Hi, the waterways authority is about to tender for its repair depots and I want us in it. Their crews cut openings and patches in the flat skin plates of lock gates, which stand upright in drained chambers. Today that's a hand torch and a ladder. They want a portable CNC gas cutting machine that hangs on the upright plate and cuts a programmed shape. With other utilities I expect 150 a year.

It must reach a field 1 m high and 450 mm wide, in steel 10 to 40 mm thick, within 2 mm of the programmed line, and travel at 2,500 mm/min between cuts. No welding or drilling on the gate. Two people carry it down, so no single load over 25 kg or longer than 1.6 m. It works under a rain shelter, in dust and slag. Site power is 220 V and we get 220 W. After a stop or a power cut the gas must shut and nothing may drop more than 5 mm. Their 6.3 mm hoses have M12 x 1.25 unions, left-hand for fuel. Oxygen runs at 7 bar but can reach 15, propane at 0.5. The hoses drag with about 1 kg, and people will knock the cutting end with 150 N. They stock three-cone nozzle-mix propane nozzles with a 30 degree seat and an M22 x 1.5 nut. The nozzle must draw back 60 mm from the plate for lighting.

The tender scores price and spares: bearings, motors and gas valves must be types any dealer sells. Aim for a works cost under 3,000 euros. We have the usual machine builder's shop (welding, turning, sheet metal, painting, milling, assembly), and suppliers for castings, mouldings, circuit boards, gears, extrusions, forgings and plating.

## Design

## What hanging on a gate asks for

The climbing part, with cutting gear, comes to about 20 kg. With 1 kg of hose drag the climb drive lifts 21 x 9.81 = 206 N, or 356 N while somebody leans on the end with 150 N. Losing power must not mean losing height, so the climb needs a brake and the cross axis doesn't.

## How it holds and how it reaches

| Choice | Taken | Alternative, and why it loses |
|---|---|---|
| Grip | ten switchable magnets, 1,000 N each | Vacuum at 0.6 bar needs 0.167 m² for 10,000 N, more than the rail's own 1.4 x 0.114 m, and lets go with its pump |
| Layout | one upright rail, a carriage and a cross arm | A gantry on two rails has no overhang, but adds a 13 kg rail that must be set parallel on a ladder |
| Climb | rack and pinion | A belt burns in slag and drops the carriage; a screw needs end bearings and bellows over the whole height |
| Nozzle gap | set by hand | A third motor with height sensing works against the 3,000 euro aim, and the plates are flat |

The rail is 1,400 mm long. Take off two 40 mm buffers, the 180 mm roller span and one 24 mm roller, and 1,116 mm of climb remains. The arm moves 500 mm, with the torch 318 to 818 mm right of the rail's centre.

At full reach, 3 kg of gas gear, hose drag and the arm's weight turn the rail with about 44 N m; the knock makes it 178 N m. At a friction of 0.15 the magnets resist 1,500 N of sliding or, taken alone, about 540 N m of turning. Weight plus knock is 484 N. The two shares, 0.32 and 0.33, leave about a third in hand. Paint and 10 mm plate use some of that, so rail and carriage each have a tether eye. An eye alone catches nothing, so every machine must be delivered with a sling for the rail and a self-retracting load arrester for the carriage; neither is in the model yet. The crew makes both fast above the chamber and draws the sling taut. The sling must hold rail and carriage together, 13 + 20 = 33 kg, with hose drag and the knock on top: the same 484 N, or 49 kg. The arrester must be a type that locks on a load as light as 20 kg. It lets the carriage fall more than 5 mm before it locks, so that limit still rests on the brake. The price of both adds to the works cost.

## Keeping four rollers on the rail

Grooved rollers run on 7.94 mm hardened rods in the rail's edges. The right pair is fixed. The left pair sits on a bar that opens 6 mm, so the carriage hooks on from the front. Disc springs press it home with 1,000 N, or 500 N a roller. If all four share it, the 44 N m shifts 44/0.36 = 122 N a roller; with the knock it is 494 N, so the play in the bar's guide pins may let one lift a little. A sprung catch allows only 0.8 mm of opening, while rollers and rods engage by 2 mm. On a rail 0.6 mm narrow the springs leave a roller only 390 N, so the knock lifts two rollers and pushes the bar open. After 0.6 mm the springs are back at 1,000 N, and 1,000 x 0.18 = 180 N m only just balances the 178 N m. Beyond that the catch stops the bar with 0.6 mm of engagement left, so the springs need more load or the rail a closer width. A knock square to the plate also puts 150 x 0.89 / 0.112 = 1,190 N across the grooves on each side; whether they hold it isn't shown. A running cut will show the knock: the arm alone bends 150 / 39 x 0.85 = 3.3 mm. The arm must be stiffer, or the authority asked whether a knocked cut counts.

## Two drives from one motor size

Both axes use a NEMA 23 stepper, a 10:1 planetary reducer and a 24-tooth module 1 pinion.

- Speed: 400 rpm / 10 x 75.4 mm = 3,016 mm/min.
- Force: 0.55 N m x 10 x 0.9 / 0.012 m = 410 N at that speed, against 206 N, or 356 N with the knock. The reducer bears 6 N m, which is 500 N.
- Cross axis: the same 410 N against the 150 N knock, hose drag and seals.
- Brake: 1.5 N m x 10 / 0.012 m = 1,250 N of hold, before losses. The reducer's 500 N governs, and covers the 356 N.

Each motor plate swings on a shoulder screw, and a 120 N spring holds the pinion in mesh. The spring gives 120 x 98 = 11.8 N m about the pivot. The teeth push back with 410 x (12 + 42 tan 20°) = 11.2 N m in the worse direction, and with 9.7 N m at the 356 N of lift and knock. At 500 N the spring yields, and a hard stop limits the lift to 0.5 mm.

A stepper that loses steps here would drop the carriage. The climb motor therefore has an encoder, and its driver's alarm sets the brake and shuts the gas. The cross motor runs open loop, which saves a sensor.

## An arm that is also the gas duct

The arm is a 40 x 49 mm hollow extrusion, 940 mm long. Its second moment of area against sagging is about 125,000 mm⁴. With 39 N at 770 mm beyond the roller it sags 39 x 770² x 950 / (3 x 69,000 x 125,000) = 0.85 mm. Its own weight adds about 0.2 mm.

Both gas hoses and the valve cable run inside. Vents in the underside and in the end cap let a leak out, and never enter the hood. At the right end a brass manifold feeds three solenoid valves: cutting oxygen, preheat oxygen and fuel.

The torch keeps fuel and preheat oxygen apart up to two chambers round the nozzle's cone; they first meet inside the nozzle. A split ring with a wing nut holds the barrel. A shoulder on the tail stops the nozzle 3 mm from the plate.

## Making 150 a year without tooling for every piece

| Pieces | Material | Process, and what it asks |
|---|---|---|
| Rail, arm | 6063-T6 | extruded: constant section, rod grooves and screw ports in the die |
| Racks | C45 | drawn flat, teeth cut on one edge |
| Magnet bridges, end plates, guards, valve bracket | S235 | laser, bent where needed; holes near bends drilled afterwards |
| Chassis, guide plate, motor plates | 6061-T6 | laser outline; fitted holes in one set-up |
| Side plate, roller bars, drive posts, hanger | 6061-T6 | sawn flat bar, machined |
| Cover, hood, cradles | DC01, red paint | laser and brake; the cover's and hood's corners welded |
| Heat shield, tray | galvanised DX51D | one bend each |
| Roller studs | C45 | turned from hexagon bar |
| Pinions | C45 | turned, hobbed |
| Manifold | C360 brass | milled and drilled from five sides |
| Torch head, tail, gas fittings | C360 brass | turned and drilled |
| Torch sleeve and tubes | stainless 304 | sawn, two tubes joggled, silver-brazed |

Extrusion dies are the main tooling I accept, because they replace long milling on the rail and the arm. Magnets, motors, brake, encoder, SG20 rollers, drivers, power supply, controller, solenoid valves, needle valves, flashback arrestors and nozzle are bought, as sling and load arrester will be.

## Wiring, stopping and hoses

The drives take 3 A, the coils 1 A and the controller 0.25 A: 4.25 x 24 = 102 W. The fanless supply can give 202 W. The stop button opens relays that cut the drives and part the brake and valves from both supply and drivers, so a sinking motor can't feed them. A mains failure does the same. Nothing restarts until the start button is pressed.

The arm cable loops outside from the connector panel to the arm's left end. Two ties bunch the three hoses that loop from the valves to the torch.

## Building and servicing it

1. Press the rods into the rail; add rack, bridges, magnets and end plates.
2. Build the chassis with arm rollers, power supply, drivers and hood. Push the arm through and set its eccentric rollers from behind.
3. Fit the cross drive, then the climb drive, the fixed roller bar, the heat shield and the interface board. Each mesh spring goes in slack and is loaded by a screw run home.
4. Hook the carriage on the rail, add the side plate with the clamp bar, and close the clamp.
5. Draw the hoses through the arm; fit cover, manifold, torch and controller.

Each valve unplugs from the manifold after one set screw and its hose nut are undone. The cover lifts off with its wires still connected.

## Against the brief

| Target | Verdict |
|---|---|
| Field 1,000 x 450 mm | met: 1,116 x 500 |
| Within 2 mm | missed under a knock, which bends the arm 3.3; otherwise to be tested, as arm sag takes 1.1 |
| 2,500 mm/min | met: 3,000 |
| Steel 10 to 40 mm | to be tested: cut quality, and grip at 10 mm |
| No welding or drilling | met: magnets |
| 25 kg a load | met: rail about 13, carriage with arm and torch about 20; to be weighed |
| 1.6 m | met: rail 1.45 with its eye |
| 220 V, 220 W | met: 102 W of load, 202 W at the supply's limit before its losses |
| Gas shut, drop under 5 mm | to be tested; free fall covers 5 mm in 32 ms, so the closing times of relays and brake must be added up first |
| Hose unions, nozzle seat | met: M12 x 1.25, left-hand for fuel; 30 degree cone, M22 x 1.5 |
| 15 bar | to be tested for leaks; valves, arrestors and hoses must be ordered for 15 bar |
| Nozzle back 60 mm | met: 78 before the head's spanner flats enter the ring |
| 1 kg hose drag | met: 206 N with it, of 410 N |
| 150 N knock | to be tested on a rail 0.6 mm narrow, where two rollers lift and the guide pins' play adds to the 0.6 mm of opening, and on a true rail, where it nearly uses up a roller's 500 N; a knock at the nozzle may also turn the torch in its holder; spring load, grooves and the holder's clamp have to be calculated before that |
| Dust and slag | to be tested: closed cover, wipers, heat shield |
| Dealer spares | met for bearings, motors and gas valves |
| 3,000 euros | not costed, which must be done before the tender; the hand-set gap, single encoder and shared motor size serve it |

Some weak spots stay open. The pieces add up to about 33 kg against a 29 kg estimate for the whole machine, which needs correcting. There are no home switches, so each cut starts from a jogged point. A wavy plate needs the operator to watch the gap, so the authority has to tell us how flat its plates are.

design.py (build123d, millimetres) builds the pieces and their assembly, and ends with product, the parts list, where each made piece names the folder of its shop programs. Its other words: bodies: what moves as one, the first standing still; joins: how the copies of a body hold; joints: a tree, each at 0 in the pose drawn; stops: copies that meet at the end of a range; couples: gears, screws, belts and cables; springs: their two ends; cables: drawn only; order: each copy with the way it comes from, and how far; show: about six seconds of the product at work; stands: false if it is held, hung or bolted down; mounted: what a wall, door or bench holds; yearly: how many are made in a year; spec: the ratings, loads, sizes and flows of such a product; drives: what moves each axis; tools: tool points with their payload. Part 1 of 4:

FILE: design.py
"""Portable CNC oxy-fuel cutter that climbs an upright steel plate on a magnet rail.

Places are given as (x, v, h): x across the rail, v up along it from its middle, h off the steel wall.
"""
import math
from collections import namedtuple

from build123d import *


INCH = 25.4
RIGHT, LEFT, UP, DOWN, FRONT, BACK = (1, 0, 0), (-1, 0, 0), (0, 1, 0), (0, -1, 0), (0, 0, 1), (0, 0, -1)
SIDES = (-1, 1)
ON_BASE = (Align.CENTER, Align.CENTER, Align.MIN)
UNDER = (Align.CENTER, Align.CENTER, Align.MAX)

# Threads, fits and stock
PIPE_D, INLET_D = 9.73, 12  # G1/8 pipe thread; M12 x 1.25 union of 6.3 mm gas hose (GOST 1078)
PITCH = {3: 0.5, 4: 0.7, 5: 0.8, 6: 1, 8: 1.25, 10: 1.5, 22: 1.5, PIPE_D: 0.907, INLET_D: 1.25}
CLEAR = {3: 3.4, 4: 4.5, 5: 5.5, 6: 6.6, 8: 9}
LEAD_IN, POINT = 0.3, 0.3  # chamfer at tapped and reamed mouths; a drill's point for each mm of diameter
DOWEL_TIGHT, DOWEL_FREE, DOWEL_L, DOWEL_IN = 4.97, 5.02, 16, 7
COVER_HOLE, COVER_GAP, CLINCH_D = 3.8, 0.25, 4.2  # room for the bends' scatter; the shank of an M3 clinch nut
SKIN_T, SHEET_T, TRAY_T, PANEL_T, PLATE_T = 1.21, 1.52, 1.9, 3.04, 9.53
SEAM = 0.2  # the covers' corners are welded and dressed; they are drawn and made with this gap

# Magnets and bridges
STATIONS = [280 * k for k in range(-2, 3)]
MAGNET_X, MAGNET_W, MAGNET_H, POLE_H, SPINDLE_D, SPINDLE_IN = 89, 42, 42, 21, 8, 12
MAGNET_SCREWS = [(-15, -15), (15, -15), (0, 16)]
BRIDGE_T, BRIDGE_X, BRIDGE_W, BRIDGE_BOLT_X, TAPER_TOP = 3.04, 64, 25, 45, 35

# Rail
RAIL_L = 1400
RAIL_W, RAIL_T, RAIL_BACK, RAIL_WALL, RAIL_DECK = 114, 18, 89, 2, 6
RAIL_FACE = RAIL_BACK + RAIL_T
ROD_D, ROD_X, ROD_H = INCH * 5 / 16, 56, RAIL_BACK + RAIL_T / 2
ROD_SEAT, SCRIBE = 7.85, 0.5  # a V line runs along each row of bridge screws
RAIL_PORTS, PORT_BOSS = (-BRIDGE_BOLT_X, -17, 17, BRIDGE_BOLT_X), 9
END_T, TETHER_Y, BUFFER_X, BUFFER_D, BUFFER_L = 4.76, -18, 72, 20, 40
MID_RAIL = RAIL_L / 2 + END_T + 5

# Racks and pinions
MODULE, TEETH, BACKLASH = 1, 24, 0.08
TOOTH = math.pi * MODULE
PINION_R = MODULE * TEETH / 2
RACK_W, RACK_T = INCH / 2, INCH * 3 / 8
RACK_BACK, RACK_HOLE_X = MODULE - RACK_W, -6.3
RACK_PITCH = 140
ARM_RACK_SCREWS = [RACK_PITCH * k for k in range(-2, 3)]
RACK_SINK = 9  # for ISO 10642 M4
RAIL_RACK_L, ARM_RACK_L, RAIL_RACK_V = 416 * TOOTH, 184 * TOOTH, -4 * TOOTH
RAIL_RACK_SCREWS = [s * RAIL_RACK_L / 4 + y for s in SIDES for y in ARM_RACK_SCREWS]
PINION_HUB_D, PINION_HUB_L, PINION_FACE = 21, 12, 9
SHAFT_D, SHAFT_L, KEY_W, KEYWAY_TO = 12, 35, 4, 7.8  # key DIN 6885 4 x 4
PINION_Z = SHAFT_L - PINION_HUB_L - PINION_FACE

# Track rollers SG20 and their studs
ROLLER_D, ROLLER_W, ROLLER_BORE, ROLLER_REACH, RACE_D = 24, 11, 6, 14, 12
ROLLER_SPAN, STUD_AF, STUD_HEX, STUD_COLLAR, STUD_TIP, THROW = 180, INCH / 2, 6.75, 7.75, 26.5, 0.75
STUD_IN, ECCENTRIC_IN, SLOT_W, SLOT_DEPTH = 12, 30, INCH / 16, 2
ECCENTRIC_SPACER = 10  # it brings the nut out of the chassis, so that a spanner turns it while a screwdriver holds the stud

# Carriage
COVER_W, COVER_BOTTOM, COVER_TOP, COVER_BACK, COVER_FRONT, COVER_BEVEL = 240, -59, 145, 140, 307, 18
HOOD_BOTTOM, HOOD_KNEE, HOOD_TOP, HOOD_BACK, HOOD_RIDGE, HOOD_FRONT = 147, 198, 253, 132, 232, 270
LIP_UNDER, SEAL_T, SEAL_W, SEAL_UP, SEAL_SQUEEZE = 7, 1.5, 5, 6, 1.1  # the cover's lip runs under the hood, against a sponge seal
COVER_PROFILE = [(COVER_TOP, HOOD_FRONT - LIP_UNDER), (COVER_TOP, COVER_FRONT), (COVER_BOTTOM + COVER_BEVEL, COVER_FRONT),
                 (COVER_BOTTOM, COVER_FRONT - COVER_BEVEL), (COVER_BOTTOM, COVER_BACK)]
HOOD_PROFILE = [(HOOD_TOP, HOOD_BACK), (HOOD_TOP, HOOD_RIDGE), (HOOD_KNEE, HOOD_FRONT), (HOOD_BOTTOM, HOOD_FRONT)]
CHASSIS_H = 143
DECK = CHASSIS_H + PLATE_T
CHASSIS_X, CHASSIS_BOTTOM, CHASSIS_TOP = COVER_W / 2 - SKIN_T - COVER_GAP, COVER_BOTTOM + SKIN_T + COVER_GAP, HOOD_TOP - SKIN_T - COVER_GAP
EDGE_H = CHASSIS_H + PLATE_T / 2
COVER_SCREWS, HOOD_SCREWS, HOOD_TOP_SCREWS = (-39, 127), (164, 231), (-100, 100)
SKIRT_SCREWS, SKIRT_H = (157, 240), 136.5
BAR_V, BAR_W, BAR_T, BAR_PLAY = 57, INCH, INCH * 1.25, 0.25
BAR_ENDS, END_PLAY = (-110, 116), 0.5
BAR_X, BAR_H = ROD_X + ROLLER_REACH, CHASSIS_H - BAR_T
BAR_SCREWS, BAR_DOWELS, BAR_SINK = (-66, 66), (-42, 42), 10
SIDE_L, SIDE_T, SIDE_H, SIDE_STEP, SIDE_TOP = 226, INCH * 5 / 8, INCH * 1.375, 12.5, 250
SIDE_SCREWS, SIDE_DOWELS, SIDE_SCREW_X = (-20, 75, 138), (5, 108), SIDE_T / 2 - CHASSIS_X
CLAMP_H, CLAMP_PINS, CLAMP_TRAVEL, PIN_L, BUSH_D = 120, (-38.5, 38.5), 6, 60, 12
CLAMP_FACE = -BAR_X - BAR_W / 2
KNOB_SEAT = CHASSIS_X + CLAMP_FACE
BUSH_L = KNOB_SEAT - CLAMP_TRAVEL
# The knob is screwed home on the side plate, which locks it. 14 nested pairs of disc springs are then squeezed 2.4 of their 4.2 mm, and press
# the rollers on with 1000 N; on a rail that is 0.6 narrow or wide, with 780 or 1250 N (71% of their travel).
DISC_PAIRS, DISC_PAIR_L, DISCS_SQUEEZE, DISCS_OUT, DISCS_BORE = 14, 1.7, 2.4, 7.2, 12.8
DISCS_FREE = DISC_PAIRS * DISC_PAIR_L
DISCS_IN = DISCS_FREE - DISCS_SQUEEZE - DISCS_OUT
# Until its knob is pulled, a sprung catch lets the clamp open 0.8 only: rollers and teeth, which are 2 deep, stay engaged
CATCH_H, CATCH_PIN, CATCH_PLAY, CATCH_STROKE, CATCH_PITCH, CATCH_THREAD, CATCH_L = 127, 5, 0.8, 5, 1, 17, 26
EYE_H = 122  # the carriage's own tether eye
KNOB_D, KNOB_L, KNOB_Z, TOMMY_D, TOMMY_L, TOMMY_LEAN = 25, 14, 38.5, 5, 50, 15
SHIELD_H, SHIELD_FLANGE, SHIELD_SCREW_X, SHIELD_SCREWS = 63, 20, 106, (-15, 97, 200)
GUARD_T, GUARD_LOW, GUARD_SCREWS, GUARD_SCREW_H, PAD_X, PAD_GAP = 3.04, 112, (-7, 7), 135, (24, 36), 0.5

# Cross arm
ARM_V, ARM_LEFT, ARM_L, ARM_W, ARM_BACK, ARM_D, ARM_WALL = 200, -552, 940, 40, 168, 49, 2.5
ARM_RIGHT, ARM_FRONT = ARM_LEFT + ARM_L, ARM_BACK + ARM_D
RIB_D, ARM_ROD_Y, ARM_FACE_T = 12.3, 13, 3.2
# Gas from a leak runs out of the arm's underside and its cap, at places that never enter the hood
VENT_D, VENT_Z, ARM_VENTS, CAP_VENT = 5, 25, (800, 860), (3, 19)
ARM_PORTS = [(y, z) for y in (-15, 15) for z in (17.5, 44)]
GUIDE_T, GUIDE_X, GUIDE_BOTTOM, GUIDE_TOP = 7.94, 108, 160, 243
GUIDE_FACE = DECK + GUIDE_T
GUIDE_SCREWS = [(x, ARM_V + 32 * s) for x in (-68, 68) for s in SIDES]
GUIDE_DOWELS = [(-30, ARM_V + 25), (30, ARM_V + 25)]
ARM_ROD_Z = GUIDE_FACE + STUD_COLLAR + ROLLER_W / 2 - ARM_BACK
ARM_ROLLER_Y = ARM_ROD_Y + ROLLER_REACH
LOWER_STUDS = [(s * ROLLER_SPAN / 2, ARM_V - ARM_ROLLER_Y) for s in SIDES]
UPPER_STUDS = [(s * ROLLER_SPAN / 2 - THROW, ARM_V + ARM_ROLLER_Y) for s in SIDES]
ARM_RACK_H = 196.3  # the pitch line
CAP_T, POCKET_DEPTH, POCKET_AF, POCKET_R = 8, 5, 14.4, 1.7  # each inlet's hexagon lies in a pocket, which takes the hose nut's torque
CAP_SCREWS = [ARM_PORTS[2], ARM_PORTS[1], (0, ARM_ROD_Z)]
OXYGEN_AT, FUEL_AT, GROMMET_AT, GROMMET_D = (11, 35), (-10, 26), (-4.5, 39.5), 10
ARM_SOCKET_X, STOP_X = 340, 100
WINDOW = (ARM_V - 32, ARM_V + 25, 161, 222)
WIPER_T = 2

RUN = RAIL_L / 2 - BUFFER_L - ROLLER_SPAN / 2 - ROLLER_D / 2
CLIMB, CROSS = (-RUN - BAR_V, RUN - BAR_V), (-80, 420)
NOZZLE = (-19, 80)
ARM_STOPS = (-STOP_X - 10 - CROSS[1], STOP_X + 10 - CROSS[0])

# Drives: NEMA 23 steppers with 10:1 planetary reducers on sprung swing plates
RATIO, REDUCER_D, REDUCER_L, PILOT_D, MOTOR_W, MOTOR_L, BRAKE_L = 10, 56, 52, 35, 57, 56, 34
ENCODER_D, ENCODER_L, ENCODER_SCREWS, TAIL_SHAFT = 38, 15, [(0, -15), (0, 15)], BRAKE_L + 10  # only the climb motor has a rear shaft
FLANGE_SCREWS = [(16.6 * a, 16.6 * b) for a in SIDES for b in SIDES]
BRAKE_SCREWS = [(23 * math.cos(math.radians(a)), 23 * math.sin(math.radians(a))) for a in (60, 180, 300)]
MOTOR_PLATE_W, MOTOR_PLATE_T, EAR_W, PIVOT_Y, SPRING_Y, PIVOT_D, LIFT_HOLE = 60, 9, 18, 42, 56, 7.96, 9
MESH_LIFT = 0.7  # degrees that a plate can swing before its hard stop: the pinion lifts 0.5, and keeps a contact ratio of 1.3
CLIMB_AT = (PINION_R, 0, CHASSIS_H)
CROSS_AT = (-10, ARM_V - ARM_W / 2 - 1 - SHAFT_L, ARM_RACK_H - PINION_R)
ARM_RACK_X = CROSS_AT[0] - 53 * TOOTH
POST_W, POST_L, POST_H, POST_SCREWS = INCH * 0.75, INCH, 41, (-7, 7)
POSTS = [(CROSS_AT[0] + s * PIVOT_Y, CROSS_AT[1] - POST_L / 2) for s in SIDES]
# 120 N keep each pinion in mesh up to the rated force. Each spring goes in slack, and is then loaded by a screw that is run home on its head.
SPRING_D, SPRING_WIRE, SPRING_FREE, PEG_L, CUP_RIM, CUP_BORE, SPRING_SCREW_L, SPRING_TAP = 9, 1.6, 28.5, 7, 2.5, 5.2, 35, 11
SPRING_L = CROSS_AT[2] - EAR_W / 2 - DECK
CUP_T = BAR_X + BAR_W / 2 - SPRING_SCREW_L - CLIMB_AT[0] - EAR_W / 2 - SPRING_L
PLUG_D, PLUG_AF, PLUG_HEAD = 12, INCH * 5 / 8, 5
CROSS_PEG = (CROSS_AT[0] + SPRING_Y, CROSS_AT[1] + MOTOR_PLATE_T / 2)

# Electrics under the cover
SUPPLY_AT, SUPPLY_SIZE = (77.5, 44), (55, 194, 26)
SUPPLY_SCREWS = [(SUPPLY_AT[0] + 22 * a, SUPPLY_AT[1] + 92 * b) for a in SIDES for b in SIDES]
TRAY_LEFT, TRAY_X, TRAY_L, TRAY_H = 48, 111, 196, 150
DRIVER_SIZE, DRIVER_VS, DRIVER_Z, DRIVER_HOLES = (118, 75.5, 34), (-3, 102.5), 90, (-56, 56)
BOARD_AT, BOARD_SIZE, BOARD_T, SPACER_L = (-74, 38), (60, 140), 1.6, 8
BOARD_HOLES = [(25 * a, 65 * b) for a in SIDES for b in SIDES]
BOARD_PLUGS = {"supply": (15, -65), "climb power": (23.5, -27), "cross power": (23.5, -17), "alarm": (-19.5, -17), "valves": (-16, 26), "brake": (14, 26),
               "plasma": (24, 26), "climb signal": (-14, 39), "cross signal": (14, 39), "controller": (0, 54)}
BOARD_TOP = DECK + SPACER_L + BOARD_T
EARTH_AT, PANEL_EARTH_AT, COVER_EARTH_AT, LUG_T = (-80, -46), (20, 256), (-88, 40), 0.8

# Connector panel
PANEL_V, PANEL_H, PANEL_WINDOW, PANEL_SIZE = 42, 231, (142, 85), (160, 113)
PANEL_SCREWS = [(PANEL_V + 74 * a, PANEL_H + 50 * b) for a in SIDES for b in SIDES]
PANEL_X = SKIN_T - COVER_W / 2
SOCKET_H, MAINS_V, VALVE_V, PLASMA_V = 214, 4, 45, 91
FUSE_AT, ROCKER_AT, ROCKER_CUT = (68, 209), (91, 253), (12.9, 19.2)
SOCKET_W, SOCKET_T, SOCKET_HOLE, SOCKET_NOSE = 28, 2, 16.5, 11
SOCKET_SCREWS = [(10.5 * a, 10.5 * b) for a in SIDES for b in SIDES]
DSUB_AT, DSUB_POSTS, POST_OUT = (-22, 175), (-23.52, 23.52), 5  # DB25: posts 47.04 apart

# Controller and cradle
PENDANT_D, GRIP_X, PENDANT_BOTTOM, PENDANT_TOP = 39, 51, -60, 143
PENDANT_OUTLINE = [(-GRIP_X, PENDANT_BOTTOM, 4), (GRIP_X, PENDANT_BOTTOM, 4), (GRIP_X, 42, 12), (88, 62, 14), (88, 124, 14),
                   (56, PENDANT_TOP, 20), (-61, PENDANT_TOP, 18), (-61, 62, 14), (-GRIP_X, 48, 12)]
SCREEN_AT, SCREEN_SIZE, KEYS_AT, KEY_PITCH, KEY_SIZE = (3, 97), (95, 55), (0, -4), (19.8, 14.5), (14, 11.5)
BUTTON_X, BUTTON_VS, FLAP_V = 71, (116, 94, 75), 99
CRADLE_TOP, CRADLE_LIP_X, CRADLE_TAB_X, CRADLE_FOOT_X, CRADLE_SCREW_X, CRADLE_SCREWS = 31, 43, 35, 64, 59.5, (-17, 23)
DSUB_HOOD_L = 27

# Gas end of the arm
BRACKET_T, BRACKET_HOSES = 4.76, [(7.2, 30), (-3.2, 30)]
HOSE_WINDOW_AT, HOSE_WINDOW = (2, 30.5), (25, 17.5)  # the hoses pass with their nuts on
MANIFOLD_X, MANIFOLD_V, MANIFOLD_W, MANIFOLD_L, MANIFOLD_D, GALLERY_Z = 471.5, 221, INCH * 0.75, 98, INCH * 1.5, 19
MANIFOLD_H, VALVE_YS, INLET_YS, HEAD_SCREWS = ARM_BACK + BRACKET_T, (33, 0, -33), (-6, -33), (188, 212)
FITTING_AF, FITTING_IN, FITTING_BORE, UNION_HEX, NIPPLE_HEX, BARB_D, BARB_L = INCH * 9 / 16, 7, 5, 6, 4.5, 7.5, 19
HOSE_D, INNER_HOSE_D = 12, 10  # both of 6.3 bore
BUNCH_R, TIE_W, TIE_T = HOSE_D / math.sqrt(3), 4, 1.1  # two ties bunch the three hoses to the torch
INLET_HEX, INLET_CORNERS, INLET_OUT, INLET_SEAT, INLET_NUT = 4.8, 15.8, 18, 8.5, 5
INLET_Z = POCKET_DEPTH - CAP_T
NIPPLE_TIP, HOSE_NUT_AF, HOSE_NUT_ON, TAIL_COLLAR, TAIL_BARB = 15.5, 14, 7, 2.5, 5.5  # every hose comes off at a swivel nut
# Each valve is screwed to its union on the bench. The union plugs into the manifold on an O-ring, and a set screw in its groove keeps it.
UNION_NECK, UNION_SEAT, UNION_STEP, UNION_IN, UNION_BORE, KEEP_D, KEEP_Z, O_RING_D, O_RING_CORD, O_RING_Z = 10.5, 9.4, 8, 14, 4.5, 8.4, 4.1, 7, 1.5, 11
VALVE_L, VALVE_W, COIL_Z, COIL_L, COIL_PLUG_L = 48, 22, 21, 29, 30
VALVE_H = MANIFOLD_H + MANIFOLD_D + UNION_HEX
HANGER_T, HANGER_BOTTOM, HANGER_TOP, SWIVEL_D, SWIVEL_BORE, SWIVEL_Y = INCH * 5 / 8, 155, 219, INCH * 7 / 16, 11.2, 24
SWIVEL_SCREW_Y, SWIVEL_TAIL, SWIVEL_GROOVE, SWIVEL_CLIP_T = -9.5, 3.5, 9, 1.1  # the hanger is a split clamp, and a clip keeps the slack rod in

# Torch
TORCH_X, TORCH_V, TORCH_D, TORCH_H = 398, 146, INCH * 1.125, 74
RING_D, RING_BORE, RING_SLIT, RING_BLOCK, RING_LUGS, PINCH_Y = 36, 28.8, 1.6, (-13, 11, 32), (-12, 18, -28), -21.5
RING_H = ARM_BACK - HANGER_T
SWIVEL_CLIP_Z = MANIFOLD_X + MANIFOLD_W / 2 + 0.1 - TORCH_X - RING_BLOCK[0]
SWIVEL_L = SWIVEL_CLIP_Z + SWIVEL_TAIL
SWIVEL_SEAT, CROSS_PIN_HOLE, CROSS_PIN_Z = 11.07, 3.97, (RING_BLOCK[1] - RING_BLOCK[0]) / 2
NOZZLE_L, NOSE_L, HEAD_L, SLEEVE_L, TAIL_L, SPIGOT_L, SLEEVE_WALL, SPIGOT_D = 52, 11, 51, 47, 18, 6, 1.2, 26.1
TAIL_STOP = RING_H + HANGER_T - NOZZLE[0] - TORCH_H - HEAD_L - SLEEVE_L  # this shoulder keeps the nozzle off the plate
NUT_D, NUT_AF, NUT_CORNERS, NUT_L, NUT_Z = 22, INCH, 28.4, 15.5, -7.5
FLATS_AF, FLATS_TO = 24, 22  # a second spanner holds the head while the nut is tightened
# The seat is that of three-cone nozzle-mix nozzles (PNME, G03): one cone of 30 degrees, parted into three lands by the chambers for fuel gas and
# preheat oxygen, with a nut M22 x 1.5. The nozzle's flange stands clear of the nose. The gases first meet inside the nozzle
CONE_D, CONE_ANGLE, CONE_L, FLANGE_D, FLANGE_GAP, FLANGE_T = 16, 30, 16.5, 19, 1.5, 3
FUEL_CHAMBER, OXYGEN_CHAMBER, JET_BORE = (2, 7), (9, 13.5), 6
# Three straight tubes are brazed into the head and leak-tested in the open. Sleeve and tail go over them, and the joggled tubes over the two thin ones.
TUBE_D, TUBE_WALL, TUBE_SEAT, TUBE_IN = INCH / 4, 1.2, 6.4, 10
FEED_D, FEED_WALL, FEED_SEAT, FEED_Z, FEED_OUT, FEED_LAP, SLEEVE_VENT, SLEEVE_VENT_Z = 4.7, 0.6, 4.8, 20.5, 9, 7, 3, 12
TUBE_R, JOG_WALL, JOG_AT, JOG_ANGLE, JOG_RADIUS, JOG_RUN = 9.2, 0.8, 9.5, 30, 13, 14
JOG = 2 * JOG_RADIUS * (1 - math.cos(math.radians(JOG_ANGLE))) + JOG_RUN * math.sin(math.radians(JOG_ANGLE))
JOG_L = 2 * JOG_RADIUS * math.sin(math.radians(JOG_ANGLE)) + JOG_RUN * math.cos(math.radians(JOG_ANGLE))
FUEL_ANGLE, PREHEAT_ANGLE, WHEEL_ANGLES = -110, 170, (-52, 215, -90)
FLATS_ANGLE = (FUEL_ANGLE + PREHEAT_ANGLE) / 2
TUBE_H = TORCH_H + HEAD_L + SPIGOT_L - TUBE_IN
FEED_L = HEAD_L + SLEEVE_L + TAIL_L + FEED_OUT - FEED_Z
JOG_H, JOG_TUBE_L = TORCH_H + FEED_Z + FEED_L - FEED_LAP, JOG_L + 2 * JOG_AT
TUBE_L = JOG_H + JOG_TUBE_L - TUBE_H
BRACE_T, BRACE_R, BRACE_HOLE = 3.42, 7, 6.5
TUBE_END_HEX, TUBE_END_IN, ARRESTOR_L, CHECK_L, NEEDLE_L = 8, 6, 18, 26, 30


def polar(r, degrees):
    return r * math.cos(math.radians(degrees)), r * math.sin(math.radians(degrees))


def cone_at(z):
    """The diameter of the nozzle's seat, z above the torch's nose."""
    return CONE_D - 2 * (z + FLANGE_GAP) * math.tan(math.radians(CONE_ANGLE / 2))


def on_z(z, points):
    return [(a, b, z) for a, b in points]


def on_x(x, points):
    return [(x, a, b) for a, b in points]


TUBES = [(0, 0), polar(TUBE_R, FUEL_ANGLE), polar(TUBE_R, PREHEAT_ANGLE)]
TUBE_ENDS = [(0, 0), polar(TUBE_R + JOG, PREHEAT_ANGLE), polar(TUBE_R + JOG, FUEL_ANGLE)]  # cutting oxygen, preheat oxygen, fuel

# Hole tables. kind: drill, countersunk, flat (flat-bottomed), tap or ream; at: the mouths; way: into the metal;
# sink: a countersink's diameter, or a counterbore's diameter and depth; pitch: of a fine thread
Holes = namedtuple("Holes", "kind d at way depth blind sink pitch", defaults=(False, None, None))

RAIL_HOLES = [
    Holes("drill", CLEAR[5], on_z(RAIL_T, [(s * BRIDGE_BOLT_X, v) for v in STATIONS for s in SIDES]), BACK, RAIL_T),
    Holes("tap", 4, on_z(RAIL_T, [(RACK_HOLE_X, RAIL_RACK_V + y) for y in RAIL_RACK_SCREWS]), BACK, RAIL_DECK),
    *[Holes("tap", 5, [(x, s * RAIL_L / 2, RAIL_T / 2) for x in RAIL_PORTS], (0, -s, 0), 14) for s in SIDES]]
RAIL_RACK_HOLES, ARM_RACK_HOLES = (Holes("countersunk", CLEAR[4], [(RACK_HOLE_X, y, RACK_T) for y in screws], BACK, RACK_T, sink=RACK_SINK)
                                   for screws in (RAIL_RACK_SCREWS, ARM_RACK_SCREWS))
BRIDGE_HOLES = [
    Holes("drill", CLEAR[5], [(s * BRIDGE_BOLT_X, 0, RAIL_BACK - MAGNET_H) for s in SIDES], BACK, BRIDGE_T),
    Holes("drill", CLEAR[4], on_z(BRIDGE_T, [(s * (MAGNET_X - x), -s * y) for s in SIDES for x, y in MAGNET_SCREWS]), BACK, BRIDGE_T)]
CHASSIS_HOLES = [
    Holes("drill", CLEAR[5], on_z(PLATE_T, [*((SIDE_SCREW_X, v) for v in SIDE_SCREWS), *((x, v + y) for x, v in POSTS for y in POST_SCREWS)]), BACK, PLATE_T),
    Holes("tap", 3, on_z(PLATE_T, [*SUPPLY_SCREWS, *((BOARD_AT[0] + x, BOARD_AT[1] + y) for x, y in BOARD_HOLES)]), BACK, PLATE_T),
    Holes("tap", 4, on_z(PLATE_T, [EARTH_AT, *((SHIELD_SCREW_X, v) for v in SHIELD_SCREWS)]), BACK, PLATE_T),
    Holes("tap", 5, on_z(PLATE_T, GUIDE_SCREWS), BACK, PLATE_T),
    Holes("tap", 6, on_z(PLATE_T, [*((BAR_X, BAR_V + y) for y in BAR_SCREWS), *((CLIMB_AT[0], CLIMB_AT[1] + s * PIVOT_Y) for s in SIDES)]), BACK, PLATE_T),
    Holes("tap", PLUG_D, on_z(PLATE_T, [CROSS_PEG]), BACK, PLATE_T),
    Holes("ream", DOWEL_TIGHT, on_z(PLATE_T, [*GUIDE_DOWELS, *((BAR_X, BAR_V + y) for y in BAR_DOWELS), *((SIDE_SCREW_X, v) for v in SIDE_DOWELS)]), BACK, PLATE_T)]
CHASSIS_EDGE_HOLES = [
    *[Holes("tap", 3, [(s * CHASSIS_X, v, PLATE_T / 2) for v in COVER_SCREWS + HOOD_SCREWS], (-s, 0, 0), 8, True) for s in SIDES],
    Holes("tap", 3, [(x, CHASSIS_TOP, PLATE_T / 2) for x in HOOD_TOP_SCREWS], DOWN, 8, True)]
SIDE_HOLES = [
    Holes("ream", BUSH_D, [(SIDE_T, BAR_V + y, CLAMP_H - CHASSIS_H) for y in CLAMP_PINS], LEFT, SIDE_T),
    Holes("tap", 10, [(SIDE_T, BAR_V, CLAMP_H - CHASSIS_H)], LEFT, SIDE_T),
    Holes("tap", 3, [(SIDE_T, v, SKIRT_H - CHASSIS_H) for v in SKIRT_SCREWS], LEFT, SIDE_T),
    Holes("ream", DOWEL_FREE, [(SIDE_T / 2, v, 0) for v in SIDE_DOWELS], BACK, DOWEL_L / 2, True),
    Holes("tap", 5, [(SIDE_T / 2, v, 0) for v in SIDE_SCREWS], BACK, 12, True)]
SHIELD_HOLES = [
    Holes("drill", CLINCH_D, [(0, v, SKIRT_H - CHASSIS_H) for v in SKIRT_SCREWS], LEFT, SHEET_T),
    Holes("drill", CLEAR[4], [(SHIELD_SCREW_X - CHASSIS_X, v, 0) for v in SHIELD_SCREWS], BACK, SHEET_T)]
STUD_HOLES = Holes("tap", 8, [(0, s * ROLLER_SPAN / 2, 0) for s in SIDES], FRONT, STUD_IN + 2, True)
FIXED_BAR_HOLES = [
    STUD_HOLES,
    Holes("drill", CLEAR[6], [(0, y, 0) for y in BAR_SCREWS], FRONT, BAR_T, sink=(11, BAR_SINK)),
    Holes("ream", DOWEL_FREE, [(0, y, BAR_T) for y in BAR_DOWELS], BACK, DOWEL_L / 2 + 1, True)]
SPRING_HOLE = (CLIMB_AT[1] + SPRING_Y - BAR_V, BAR_T - MOTOR_PLATE_T / 2)
BAR_JIG_HOLES = [
    Holes("drill", CLEAR[5], [(BAR_W / 2, *SPRING_HOLE)], LEFT, BAR_W - SPRING_TAP, True),
    Holes("tap", 5, [(-BAR_W / 2, *SPRING_HOLE)], RIGHT, SPRING_TAP),
    Holes("tap", 8, [(0, BAR_ENDS[1], EYE_H - BAR_H)], DOWN, 12, True),
    *[Holes("tap", 4, [(x, y, GUARD_SCREW_H - BAR_H) for x in GUARD_SCREWS], (0, -s, 0), 9, True) for s, y in zip(SIDES, BAR_ENDS)]]
CLAMP_BAR_HOLES = [
    STUD_HOLES,
    Holes("ream", 7.97, [(-BAR_W / 2, y, CLAMP_H - BAR_H) for y in CLAMP_PINS], RIGHT, BAR_W),
    Holes("ream", 6.1, [(-BAR_W / 2, 0, CLAMP_H - BAR_H)], RIGHT, BAR_W, sink=(DISCS_BORE, DISCS_IN))]
CATCH_HOLE = Holes("drill", CATCH_PIN + 2 * CATCH_PLAY, [(0, BAR_ENDS[1] - END_PLAY, CATCH_H - BAR_H)], DOWN, CATCH_STROKE + 1, True)
GUARD_HOLE = Holes("tap", 10, [(-BAR_X, CATCH_H, GUARD_T)], BACK, GUARD_T, pitch=CATCH_PITCH)
GUIDE_HOLES = [
    Holes("drill", CLEAR[5], on_z(GUIDE_T, GUIDE_SCREWS), BACK, GUIDE_T),
    Holes("tap", 5, [(s * STOP_X, ARM_V, GUIDE_T) for s in SIDES], BACK, GUIDE_T),
    Holes("tap", 8, on_z(GUIDE_T, LOWER_STUDS), BACK, GUIDE_T),
    Holes("ream", 8, on_z(GUIDE_T, UPPER_STUDS), BACK, GUIDE_T),
    Holes("ream", DOWEL_FREE, on_z(GUIDE_T, GUIDE_DOWELS), BACK, GUIDE_T)]
MOTOR_PLATE_HOLES = [
    Holes("drill", CLEAR[4], on_z(MOTOR_PLATE_T, FLANGE_SCREWS), BACK, MOTOR_PLATE_T),
    Holes("ream", 8, [(0, -PIVOT_Y, MOTOR_PLATE_T)], BACK, MOTOR_PLATE_T),
    Holes("ream", LIFT_HOLE, [((LIFT_HOLE - PIVOT_D) / 2, PIVOT_Y, MOTOR_PLATE_T)], BACK, MOTOR_PLATE_T),
    Holes("ream", DOWEL_TIGHT, [(-EAR_W / 2, SPRING_Y, MOTOR_PLATE_T / 2)], RIGHT, EAR_W)]
POST_HOLES = [
    Holes("tap", 5, [(0, y, 0) for y in POST_SCREWS], FRONT, 12, True),
    Holes("tap", 6, [(0, POST_L / 2, CROSS_AT[2] - DECK)], DOWN, 11, True)]
PINION_HOLES = [Holes("tap", 4, [(0, PINION_HUB_D / 2, PINION_HUB_L / 2)], DOWN, (PINION_HUB_D - SHAFT_D) / 2 + 1)]
KNOB_HOLES = [Holes("ream", DOWEL_TIGHT, [(0, KNOB_D / 2, KNOB_Z + KNOB_L / 2)], DOWN, KNOB_D)]
TRAY_HOLES = [
    Holes("drill", CLINCH_D, [(TRAY_X, v, DRIVER_Z + z) for v in DRIVER_VS for z in DRIVER_HOLES], LEFT, TRAY_T),
    Holes("drill", CLEAR[3], on_z(TRAY_T, SUPPLY_SCREWS), BACK, TRAY_T)]
PANEL_HOLES = [Holes("tap", 3, on_z(PANEL_T, [*PANEL_SCREWS, *((v + a, SOCKET_H + b) for v in (MAINS_V, VALVE_V, PLASMA_V) for a, b in SOCKET_SCREWS)]), BACK, PANEL_T)]
ARM_RACK_Z = ARM_RACK_H - RACK_HOLE_X - ARM_BACK
ARM_HOLES = [
    Holes("tap", 4, [(ARM_RACK_X - ARM_LEFT + x, -ARM_W / 2, ARM_RACK_Z) for x in ARM_RACK_SCREWS], UP, RAIL_DECK),
    Holes("tap", 4, on_x(0, CAP_SCREWS), RIGHT, 12),
    Holes("tap", 4, on_x(ARM_L, ARM_PORTS), LEFT, 12),
    Holes("tap", 5, [(x - ARM_LEFT, 0, 0) for x in ARM_STOPS], FRONT, 8, True),
    Holes("drill", VENT_D, [(x, -ARM_W / 2, VENT_Z) for x in ARM_VENTS], UP, ARM_WALL),
    Holes("drill", SOCKET_HOLE, [(ARM_SOCKET_X - ARM_LEFT, 0, ARM_D)], BACK, ARM_FACE_T),
    Holes("tap", 3, on_z(ARM_D, [(ARM_SOCKET_X - ARM_LEFT + a, b) for a, b in SOCKET_SCREWS]), BACK, ARM_FACE_T)]
CAP_HOLES = [
    Holes("drill", CLEAR[4], on_z(CAP_T, CAP_SCREWS), BACK, CAP_T),
    Holes("drill", GROMMET_D, on_z(CAP_T, [GROMMET_AT]), BACK, CAP_T),
    Holes("drill", VENT_D, on_z(CAP_T, [CAP_VENT]), BACK, CAP_T),
    Holes("drill", INLET_D + 0.2, on_z(CAP_T, [OXYGEN_AT, FUEL_AT]), BACK, CAP_T)]
BRACKET_HOLES = [Holes("drill", CLEAR[4], on_x(BRACKET_T, ARM_PORTS), LEFT, BRACKET_T)]
MANIFOLD_HOLES = [
    Holes("drill", 7.5, [(0, MANIFOLD_L / 2, GALLERY_Z)], DOWN, MANIFOLD_L / 2 - INLET_YS[0], True),
    Holes("drill", UNION_NECK, [(0, y, MANIFOLD_D) for y in VALVE_YS], BACK, UNION_STEP + 0.3, True),
    Holes("ream", UNION_SEAT, [(0, y, MANIFOLD_D) for y in VALVE_YS], BACK, UNION_IN + 0.5, True),
    Holes("tap", 4, [(MANIFOLD_W / 2, y, MANIFOLD_D - KEEP_Z) for y in VALVE_YS], LEFT, (MANIFOLD_W - UNION_NECK) / 2 + 1),
    Holes("tap", PIPE_D, [(-MANIFOLD_W / 2, y, GALLERY_Z) for y in INLET_YS], RIGHT, FITTING_IN + 1.5, True),
    Holes("tap", PIPE_D, [(0, MANIFOLD_L / 2, GALLERY_Z)], DOWN, FITTING_IN + 1.5, True),
    Holes("tap", 4, [(0, v - MANIFOLD_V, 0) for v in HEAD_SCREWS], FRONT, 7.5, True)]
HANGER_HOLES = [
    Holes("drill", CLEAR[4], [(0, v - TORCH_V - SWIVEL_Y, HANGER_T) for v in HEAD_SCREWS], BACK, HANGER_T),
    Holes("ream", SWIVEL_BORE, [(-MANIFOLD_W / 2, 0, HANGER_T / 2)], RIGHT, MANIFOLD_W),
    Holes("drill", CLEAR[5], [(0, SWIVEL_SCREW_Y, HANGER_T)], BACK, HANGER_T / 2 - 0.8, True),
    Holes("tap", 5, [(0, SWIVEL_SCREW_Y, 0)], FRONT, HANGER_T / 2)]
RING_HOLES = [
    Holes("ream", SWIVEL_SEAT, [(RING_BLOCK[1], SWIVEL_Y, HANGER_T / 2)], LEFT, RING_BLOCK[1] - RING_BLOCK[0]),
    Holes("ream", CROSS_PIN_HOLE, [(RING_BLOCK[0] + CROSS_PIN_Z, SWIVEL_Y, HANGER_T)], BACK, HANGER_T),
    Holes("drill", CLEAR[6], [(RING_LUGS[1], PINCH_Y, HANGER_T / 2)], LEFT, RING_LUGS[1], True),
    Holes("tap", 6, [(RING_LUGS[0], PINCH_Y, HANGER_T / 2)], RIGHT, -RING_LUGS[0])]
SWIVEL_HOLES = [Holes("ream", CROSS_PIN_HOLE, [(0, SWIVEL_D / 2, CROSS_PIN_Z)], DOWN, SWIVEL_D)]
HEAD_TOP, JET_Z = HEAD_L + SPIGOT_L, 28
HEAD_HOLES = [
    Holes("drill", 4, on_z(HEAD_TOP, TUBES[:1]), BACK, HEAD_TOP - JET_Z + 2, True),
    Holes("flat", TUBE_SEAT, on_z(HEAD_TOP, TUBES[:1]), BACK, TUBE_IN, True),
    Holes("drill", FEED_SEAT, on_z(HEAD_TOP, TUBES[1:]), BACK, HEAD_TOP - FEED_Z, True)]


def port(d, angle, r, chamber, end_r):
    """A slanted drilling through a chamber, over r on its floor, to the foot of its feed tube."""
    lean = (end_r - r) / (FEED_Z - chamber[1])
    start = r - lean * (chamber[1] - chamber[0])
    run = Vector(*polar(end_r - start, angle), FEED_Z - chamber[0])
    return Holes("drill", d, [(*polar(start, angle), chamber[0])], tuple(run.normalized()), run.length, True)


PORT_HOLES = [port(2, FUEL_ANGLE, 6.9, FUEL_CHAMBER, TUBE_R + 0.4), port(2.5, PREHEAT_ANGLE, 5.6, OXYGEN_CHAMBER, TUBE_R)]
TAIL_HOLES = [Holes("drill", d, on_z(TAIL_L, tubes), BACK, TAIL_L + SPIGOT_L) for d, tubes in ((TUBE_SEAT, TUBES[:1]), (FEED_SEAT, TUBES[1:]))]
SLEEVE_HOLES = [Holes("drill", SLEEVE_VENT, [(0, s * TORCH_D / 2, SLEEVE_VENT_Z)], (0, -s, 0), SLEEVE_WALL + 0.5) for s in SIDES]

# Turned outlines as (diameter, z), from the low end to the high end
STUD_NOSE = [(9.5, STUD_HEX), (9.5, STUD_COLLAR), (5.98, STUD_COLLAR), (5.98, 17), (4.6, 17), (4.6, 19), (6, 19), (6, STUD_TIP - 0.7), (4.6, STUD_TIP)]
STUD_FOOT = [(6.2, -STUD_IN), (8, 0.9 - STUD_IN), (8, -2), (6.2, -2), (6.2, 0)]
ECCENTRIC_FOOT = [(6.2, -ECCENTRIC_IN), (8, 0.9 - ECCENTRIC_IN), (8, -16), (6.2, -16), (6.2, -14), (7.98, -14), (7.98, 0)]
PIVOT_GRIP, PIVOT_HEAD = MOTOR_PLATE_T + 0.1, 5
PIVOT_SHANK = [(4.6, -9), (6, -8.3), (6, -1.6), (4.6, -1.6), (4.6, 0), (PIVOT_D, 0), (PIVOT_D, PIVOT_GRIP)]
BUSH_OUTLINE = [(BUSH_D - 0.5, 0), (BUSH_D + 0.035, 0.8), (BUSH_D + 0.035, SIDE_T), (15, SIDE_T), (15, BUSH_L - 0.5), (14, BUSH_L)]
BUSH_BORE = 8.1
CLIP_Z = -DISCS_SQUEEZE - BAR_W - 0.1  # the clip meets the bar, and draws it open, once the disc springs are slack
CLAMP_OUTLINE = [(5, CLIP_Z - 3), (6, CLIP_Z - 2.5), (6, CLIP_Z - 0.8), (5, CLIP_Z - 0.8), (5, CLIP_Z), (6, CLIP_Z), (6, DISCS_OUT),
                 (8, DISCS_OUT), (10, DISCS_OUT + 1), (10, KNOB_SEAT - 3), (7.8, KNOB_SEAT - 3), (7.8, KNOB_SEAT), (16, KNOB_SEAT), (16, KNOB_Z),
                 (KNOB_D - 2, KNOB_Z), (KNOB_D, KNOB_Z + 1), (KNOB_D, KNOB_Z + KNOB_L - 1), (KNOB_D - 2, KNOB_Z + KNOB_L)]
PINION_BLANK = [(PINION_HUB_D - 1, 0), (PINION_HUB_D, 0.5), (PINION_HUB_D, PINION_HUB_L), (2 * PINION_R + 2 * MODULE, PINION_HUB_L),
                (2 * PINION_R + 2 * MODULE, PINION_HUB_L + PINION_FACE)]
PIPE_FOOT = [(8.3, -FITTING_IN), (PIPE_D, 0.7 - FITTING_IN), (PIPE_D, -1.5), (8.3, -1.5), (8.3, 0)]
INLET_NOSE, NIPPLE_NOSE = ([(10.2, z), (10.2, z + 2.5), (INLET_D, z + 2.5), (INLET_D, tip - 0.9), (10.2, tip)] for z, tip in ((INLET_Z, INLET_OUT), (NIPPLE_HEX, NIPPLE_TIP)))
UNION_FOOT = [(UNION_SEAT - 0.8, -UNION_IN), *((UNION_SEAT - 0.04, z) for z in (0.7 - UNION_IN, -O_RING_Z - 1)), (O_RING_D, -O_RING_Z - 1), (O_RING_D, 1 - O_RING_Z),
              *((UNION_SEAT - 0.04, z) for z in (1 - O_RING_Z, -UNION_STEP)), *((UNION_NECK - 0.1, z) for z in (-UNION_STEP, -KEEP_Z - 2.1)),
              (KEEP_D, -KEEP_Z - 2.1), (KEEP_D, 2.1 - KEEP_Z), (UNION_NECK - 0.1, 2.1 - KEEP_Z), (UNION_NECK - 0.1, 0)]
CUP_OUTLINE = [(4.2, -PEG_L), (5.2, 0.5 - PEG_L), (5.2, 0), (8.5, 0), (8.5, CUP_T + CUP_RIM)]
PLUG_SHANK = [(10.2, 0), (10.2, 2), (PLUG_D, 2), (PLUG_D, PLATE_T - 0.9), (10.2, PLATE_T), (5.2, PLATE_T), (5.2, PLATE_T + PEG_L - 0.5), (4.2, PLATE_T + PEG_L)]
SWIVEL_OUTLINE = [(SWIVEL_D - 1.2, 0), (SWIVEL_D, 0.6), (SWIVEL_D, SWIVEL_CLIP_Z), (SWIVEL_GROOVE, SWIVEL_CLIP_Z), (SWIVEL_GROOVE, SWIVEL_CLIP_Z + SWIVEL_CLIP_T + 0.05),
                  (SWIVEL_D, SWIVEL_CLIP_Z + SWIVEL_CLIP_T + 0.05), (SWIVEL_D, SWIVEL_L - 0.6), (SWIVEL_D - 1.2, SWIVEL_L)]
HEAD_OUTLINE = [(NUT_D - 2, 0), (NUT_D, 1), (NUT_D, NOSE_L - 2.5), (NUT_D - 2.2, NOSE_L - 2.5), (NUT_D - 2.2, NOSE_L), (TORCH_D - 4, NOSE_L), (TORCH_D, NOSE_L + 2),
                (TORCH_D, HEAD_L), (SPIGOT_D, HEAD_L), (SPIGOT_D, HEAD_TOP - 0.5), (SPIGOT_D - 1, HEAD_TOP)]
SEAT_OUTLINE = [(cone_at(0), 0), *(p for low, high in (FUEL_CHAMBER, OXYGEN_CHAMBER) for p in ((cone_at(low), low), (cone_at(low), high), (cone_at(high), high))),
                (JET_BORE, (cone_at(0) - JET_BORE) / (cone_at(0) - cone_at(1))), (JET_BORE, JET_Z)]
TAIL_OUTLINE = [(SPIGOT_D - 1, -SPIGOT_L), (SPIGOT_D, 0.5 - SPIGOT_L), (SPIGOT_D, 0), (TORCH_D, 0), (TORCH_D, TAIL_STOP),
                (TORCH_D + 2.5, TAIL_STOP), (TORCH_D + 2.5, TAIL_L - 1), (TORCH_D + 0.5, TAIL_L)]
NUT_BORE = [(14.5, 0), (14.5, 3), (NUT_D + 0.4, 3), (NUT_D + 0.4, 6), (NUT_D, 6), (NUT_D, NUT_L)]


def mirrored(outline, about):
    """A turned outline the other way round, its zero moved to about."""
    return [(d, about - z) for d, z in outline[::-1]]


def barb(z):
    """A hose barb with two grooves that starts at z."""
    grooves = [p for g in (8, 12.5) for p in ((BARB_D, z + g), (BARB_D - 1, z + g), (BARB_D - 1, z + g + 1.5), (BARB_D, z + g + 1.5))]
    return [(BARB_D, z), *grooves, (BARB_D, z + BARB_L - 2), (BARB_D - 1.2, z + BARB_L)]


INLET_FOOT = [*mirrored(barb(0), INLET_Z - INLET_HEX), (INLET_CORNERS, INLET_Z - INLET_HEX), (INLET_CORNERS, INLET_Z)]


# Features that many pieces share

def core(d, pitch=None):
    """The tap drill for a thread."""
    return round(d - (pitch or PITCH[d]) + 0.01, 1)


def drill(*table):
    """Cuts a hole table into the part that is being built."""
    for holes in table:
        r, depth, sunk = holes.d / 2, holes.depth, dict(align=UNDER, mode=Mode.SUBTRACT)
        planes = [Plane(p, z_dir=-Vector(holes.way)) for p in holes.at]
        with Locations(*(p.offset(0.5) for p in planes)):
            Cylinder(r, depth + 0.5, **sunk)
        with Locations(*planes):
            if holes.kind == "countersunk":
                Cone(r, holes.sink / 2, holes.sink / 2 - r, **sunk)
            elif holes.sink:
                Cylinder(holes.sink[0] / 2, holes.sink[1], **sunk)
            if holes.kind in ("tap", "ream") and depth > 2:
                Cone(r, r + LEAD_IN, LEAD_IN, **sunk)
            if holes.blind and holes.kind != "flat":
                if holes.kind == "tap":
                    r, depth = core(holes.d) / 2, depth + 2.5 * PITCH[holes.d]
                elif holes.kind == "ream":
                    r, depth = round(holes.d - 0.2, 1) / 2, depth + 1
                Cylinder(r, depth, **sunk)
                with Locations((0, 0, -depth)):
                    Cone(0, r, 2 * r * POINT, **sunk)


def half_section(outline, bore=0, centre=0):
    """The sketch that is revolved into a turned outline."""
    with BuildSketch(Plane.XZ) as sketch:
        Polygon((centre + bore / 2, outline[0][1]), *((centre + d / 2, z) for d, z in outline), (centre + bore / 2, outline[-1][1]), align=None)
    return sketch.sketch


def hexagon(across_flats, z=0, corners=None):
    """corners: the diameter that they are turned down to."""
    with BuildSketch(Plane.XY.offset(z)) as sketch:
        RegularPolygon(across_flats / 2, 6, major_radius=False)
        if corners:
            Circle(corners / 2, mode=Mode.INTERSECT)
    return sketch.sketch


def rounded(corners, plane=Plane.XY):
    """A polygon of (a, b) or (a, b, corner radius)."""
    with BuildSketch(plane) as sketch:
        turn = sum(p[0] * q[1] - p[1] * q[0] for p, q in zip(corners, corners[1:] + corners[:1]))
        Polygon(*(c[:2] for c in corners[::1 if turn > 0 else -1]), align=None)
        for a, b, radius in (c for c in corners if len(c) > 2):
            fillet(sketch.vertices().sort_by_distance((a, b, 0))[0], radius)
    return sketch.sketch


def folded(path, t, plane):
    """The section of sheet t thick that lies to the left of path; every inside radius is t."""
    points = [Vector(*p) for p in path]
    ways = [(b - a).normalized() for a, b in zip(points, points[1:])]
    near, far = [], []
    for p, before, after in zip(points, ways[:1] + ways, ways + ways[-1:]):
        across = Vector(-before.Y - after.Y, before.X + after.X) / (1 + before.dot(after))
        turn = before.cross(after).Z
        radii = [(), ()] if abs(turn) < 1e-6 else [(2 * t,), (t,)][::1 if turn > 0 else -1]
        near.append((p.X, p.Y, *radii[0]))
        far.append((p.X + across.X * t, p.Y + across.Y * t, *radii[1]))
    return rounded(near + far[::-1], plane)


def span(x, y, z, mode=Mode.ADD):
    """A block between two x, two y and two z in the part that is being built."""
    with Locations((sum(x) / 2, sum(y) / 2, sum(z) / 2)):
        Box(abs(x[1] - x[0]), abs(y[1] - y[0]), abs(z[1] - z[0]), mode=mode)


def rounds(d, z, at=((0, 0),), mode=Mode.ADD):
    """Upright cylinders between two z in the part that is being built."""
    with Locations(*on_z(min(z), at)):
        Cylinder(d / 2, abs(z[1] - z[0]), align=ON_BASE, mode=mode)


def slab(size, radius, z, at=((0, 0),), mode=Mode.ADD):
    """Blocks with round upright corners between two z in the part that is being built."""
    with BuildSketch(Plane.XY.offset(min(z))) as sketch:
        with Locations(*at):
            RectangleRounded(*size, radius)
    extrude(sketch.sketch, abs(z[1] - z[0]), dir=FRONT, mode=mode)


CUT = Mode.SUBTRACT

# The rail

def rail_section():
    with BuildSketch() as section:
        RectangleRounded(RAIL_W, RAIL_T, 1)
        with Locations((RACK_BACK - 1, RAIL_T / 2)):
            Rectangle(2, 1.6)  # the rack lies against this ridge
        solid = BRIDGE_BOLT_X - PORT_BOSS / 2  # the bridges' screws clamp through solid metal
        webs = [-solid - RAIL_WALL / 2, *RAIL_PORTS[1:-1], solid + RAIL_WALL / 2]
        for a, b in zip(webs, webs[1:]):
            top = RAIL_DECK if a < 0 < b else RAIL_WALL
            with Locations(((a + b) / 2, (RAIL_WALL - top) / 2)):
                RectangleRounded(b - a - RAIL_WALL, RAIL_T - RAIL_WALL - top, 1, mode=CUT)
        with Locations(*((x, 0) for x in RAIL_PORTS)):
            Circle(PORT_BOSS / 2)
            Circle(core(5) / 2, mode=CUT)
        with Locations(*((s * ROD_X, 0) for s in SIDES)):
            Circle(ROD_SEAT / 2, mode=CUT)
        with Locations(*((s * BRIDGE_BOLT_X, RAIL_T / 2) for s in SIDES)):
            RegularPolygon(SCRIBE, 4, mode=CUT)
    return section.sketch


def make_rail():
    with BuildPart() as rail:
        extrude(Plane.XZ.shift_origin((0, 0, RAIL_T / 2)) * rail_section(), RAIL_L / 2, both=True)
        drill(*RAIL_HOLES)
    return rail.part


def make_rod(length):
    with BuildPart() as rod:
        rounds(ROD_D, (0, length))
    return rod.part


def make_rail_rod():
    return make_rod(RAIL_L)


def make_rack(length, holes):
    """Along y, with its pitch line on x = 0 and a gap at y = 0."""
    slope = math.tan(math.radians(20))
    root, tip = TOOTH / 4 - 1.25 * MODULE * slope, TOOTH / 4 + MODULE * slope
    half = round(length / TOOTH / 2)
    flanks = [(x, k * TOOTH + y) for k in range(-half, half) for x, y in
              ((-1.25 * MODULE, root), (MODULE, tip), (MODULE, TOOTH - tip), (-1.25 * MODULE, TOOTH - root))]
    with BuildPart() as rack:
        with BuildSketch():
            Polygon((RACK_BACK, -length / 2), (-1.25 * MODULE, -length / 2), *flanks, (-1.25 * MODULE, length / 2), (RACK_BACK, length / 2), align=None)
        extrude(amount=RACK_T)
        drill(holes)
    return rack.part


def make_rail_rack():
    return make_rack(RAIL_RACK_L, RAIL_RACK_HOLES)


def make_end_plate():
    """No higher than the rail, so that the hood passes a finger's width above it."""
    right = [(16, TETHER_Y - 12, 8), (42, -4, 8), (BUFFER_X + 12, -4, 5), (BUFFER_X + 12, RAIL_T, 5)]
    with BuildPart() as plate:
        extrude(rounded(right + [(-x, y, r) for x, y, r in right[::-1]]), END_T)
        rounds(CLEAR[5], (0, END_T), [(x, RAIL_T / 2) for x in RAIL_PORTS], CUT)
        rounds(CLEAR[6], (0, END_T), [(s * BUFFER_X, RAIL_T / 2) for s in SIDES], CUT)
        rounds(CLEAR[8], (0, END_T), [(0, TETHER_Y)], CUT)
    return plate.part


def make_bridge():
    tip, top, t, foot = MAGNET_X + MAGNET_W / 2, RAIL_BACK - MAGNET_H, BRIDGE_T, MAGNET_W / 2
    leg = BRIDGE_X - t
    with BuildPart() as bridge:
        extrude(folded([(-tip, 0), (-leg, 0), (-leg, top - t), (leg, top - t), (leg, 0), (tip, 0)], t, Plane.XZ), foot, both=True)
        taper = [(foot + 1, -1), (foot + 1, 9), (foot, 9), (BRIDGE_W / 2, TAPER_TOP), (BRIDGE_W / 2, top + 1)]
        extrude(rounded(taper + [(-y, z) for y, z in taper[::-1]], Plane.YZ), tip, both=True, mode=Mode.INTERSECT)
        fillet(bridge.edges().filter_by(Axis.Z).filter_by(lambda e: abs(e.center().X) > tip - 0.1), 3)
        rounds(SPINDLE_D + 4, (0, t), [(s * MAGNET_X, 0) for s in SIDES], CUT)
        drill(*BRIDGE_HOLES)
    return bridge.part


# The carriage

def make_chassis():
    with BuildPart() as chassis:
        slab((2 * CHASSIS_X, CHASSIS_TOP - CHASSIS_BOTTOM), 2, (0, PLATE_T), [(0, (CHASSIS_TOP + CHASSIS_BOTTOM) / 2)])
        rounds(REDUCER_D + 2.5, (0, PLATE_T), [CLIMB_AT[:2]], CUT)  # the motor plate covers this from behind
        rounds(22, (0, PLATE_T), LOWER_STUDS + UPPER_STUDS, CUT)  # room for the studs' nuts and spacers
        drill(*CHASSIS_HOLES, *CHASSIS_EDGE_HOLES)
    return chassis.part


SIDE_OUTLINE = [(BAR_V - SIDE_L / 2, 0), (BAR_V - SIDE_L / 2, -SIDE_H), (BAR_V + SIDE_L / 2, -SIDE_H), (BAR_V + SIDE_L / 2, -SIDE_STEP, 8), (SIDE_TOP, -SIDE_STEP), (SIDE_TOP, 0)]


def make_side_plate():
    with BuildPart() as plate:
        extrude(rounded(SIDE_OUTLINE, Plane.YZ), SIDE_T)
        drill(*SIDE_HOLES)
    return plate.part


def make_heat_shield():
    bottom = BAR_V - SIDE_L / 2
    with BuildPart() as shield:
        extrude(folded([(0, -SHIELD_H), (0, 0), (-SHIELD_FLANGE, 0)], SHEET_T, Plane.XZ.offset(-bottom)), SIDE_TOP - bottom, dir=UP)
        fillet(shield.edges().filter_by(Axis.X).group_by(Axis.Z)[0], 10)
        drill(*SHIELD_HOLES)
    return shield.part


def make_fixed_bar():
    with BuildPart() as bar:
        span((-BAR_W / 2, BAR_W / 2), BAR_ENDS, (0, BAR_T))
        drill(*FIXED_BAR_HOLES, *BAR_JIG_HOLES)
    return bar.part


def make_clamp_bar():
    with BuildPart() as bar:
        span((-BAR_W / 2, BAR_W / 2), (BAR_ENDS[0] + END_PLAY, BAR_ENDS[1] - END_PLAY), (0, BAR_T - BAR_PLAY))
        drill(*CLAMP_BAR_HOLES, CATCH_HOLE)
    return bar.part


def make_pinion_guard():
    """In (x, h); it keeps fingers and slag from the climbing pinion, and its notch passes over the rack. Its back bears on the chassis,
    and its two pads, laid on the rail, bring the rollers' grooves to the height of the rods. The upper one carries the catch and the eye."""
    right, notch, sole = BAR_X + BAR_W / 2, (RACK_BACK - 6, MODULE + 3, RAIL_FACE + RACK_T + 2.5), RAIL_FACE + PAD_GAP
    pad = [(PAD_X[0], GUARD_LOW, 1), (PAD_X[0], sole, 2), (PAD_X[1], sole, 2), (PAD_X[1], GUARD_LOW, 1), (right, GUARD_LOW, 2), (right, CHASSIS_H, 2)]
    with BuildPart() as guard:
        extrude(rounded([(notch[0], GUARD_LOW, 1), (notch[0], notch[2], 1), (notch[1], notch[2], 1), (notch[1], GUARD_LOW, 1),
                         *pad, *((-x, h, r) for x, h, r in pad[::-1])]), GUARD_T, dir=FRONT)
        rounds(CLEAR[4], (0, GUARD_T), [(BAR_X + x, GUARD_SCREW_H) for x in GUARD_SCREWS], CUT)
        rounds(CLEAR[8], (0, GUARD_T), [(BAR_X, EYE_H)], CUT)
        drill(GUARD_HOLE)
    return guard.part


def make_guide_bush():
    with BuildPart() as bush:
        revolve(half_section(BUSH_OUTLINE, BUSH_BORE))
    return bush.part


def make_clamp_screw():
    with BuildPart() as screw:
        revolve(half_section(CLAMP_OUTLINE))
        drill(*KNOB_HOLES)
    return screw.part


def make_roller_stud():
    with BuildPart() as stud:
        extrude(hexagon(STUD_AF), STUD_HEX)
        revolve(half_section(STUD_FOOT))
        revolve(half_section(STUD_NOSE))
    return stud.part


def make_eccentric_stud():
    with BuildPart() as stud:
        extrude(hexagon(STUD_AF), STUD_HEX)
        revolve(half_section(ECCENTRIC_FOOT))
        revolve(half_section(STUD_NOSE, centre=THROW), Axis((THROW, 0, 0), FRONT))
        span((-5, 5), (-SLOT_W / 2, SLOT_W / 2), (-ECCENTRIC_IN, SLOT_DEPTH - ECCENTRIC_IN), CUT)  # it is set from behind, with the hood on
    return stud.part


def make_guide_plate():
    with BuildPart() as plate:
        slab((2 * GUIDE_X, GUIDE_TOP - GUIDE_BOTTOM), 5, (0, GUIDE_T), [(0, (GUIDE_TOP + GUIDE_BOTTOM) / 2)])
        drill(*GUIDE_HOLES)
    return plate.part


def motor_plate_outline():
    a, e = MOTOR_PLATE_W / 2, EAR_W / 2
    right = [(e, -PIVOT_Y - e, 6), (e, -a, 6), (a, -a, 8), (a, a, 8), (e, a, 6), (e, SPRING_Y + 8, 3)]
    return rounded(right + [(-x, y, r) for x, y, r in right[::-1]])


def make_motor_plate():
    with BuildPart() as plate:
        extrude(motor_plate_outline(), MOTOR_PLATE_T)
        rounds(PILOT_D + 0.03, (0, MOTOR_PLATE_T), mode=CUT)
        drill(*MOTOR_PLATE_HOLES)
    return plate.part


def make_pivot_screw():
    with BuildPart() as screw:
        extrude(hexagon(STUD_AF, PIVOT_GRIP), PIVOT_HEAD)
        revolve(half_section(PIVOT_SHANK))
    return screw.part


def make_drive_post():
    with BuildPart() as post:
        Box(POST_W, POST_L, POST_H, align=ON_BASE)
        drill(*POST_HOLES)
    return post.part


def make_mesh_spring():
    with BuildPart() as spring:
        revolve(half_section([(SPRING_D, 0), (SPRING_D, SPRING_L)], SPRING_D - 2 * SPRING_WIRE))
    return spring.part
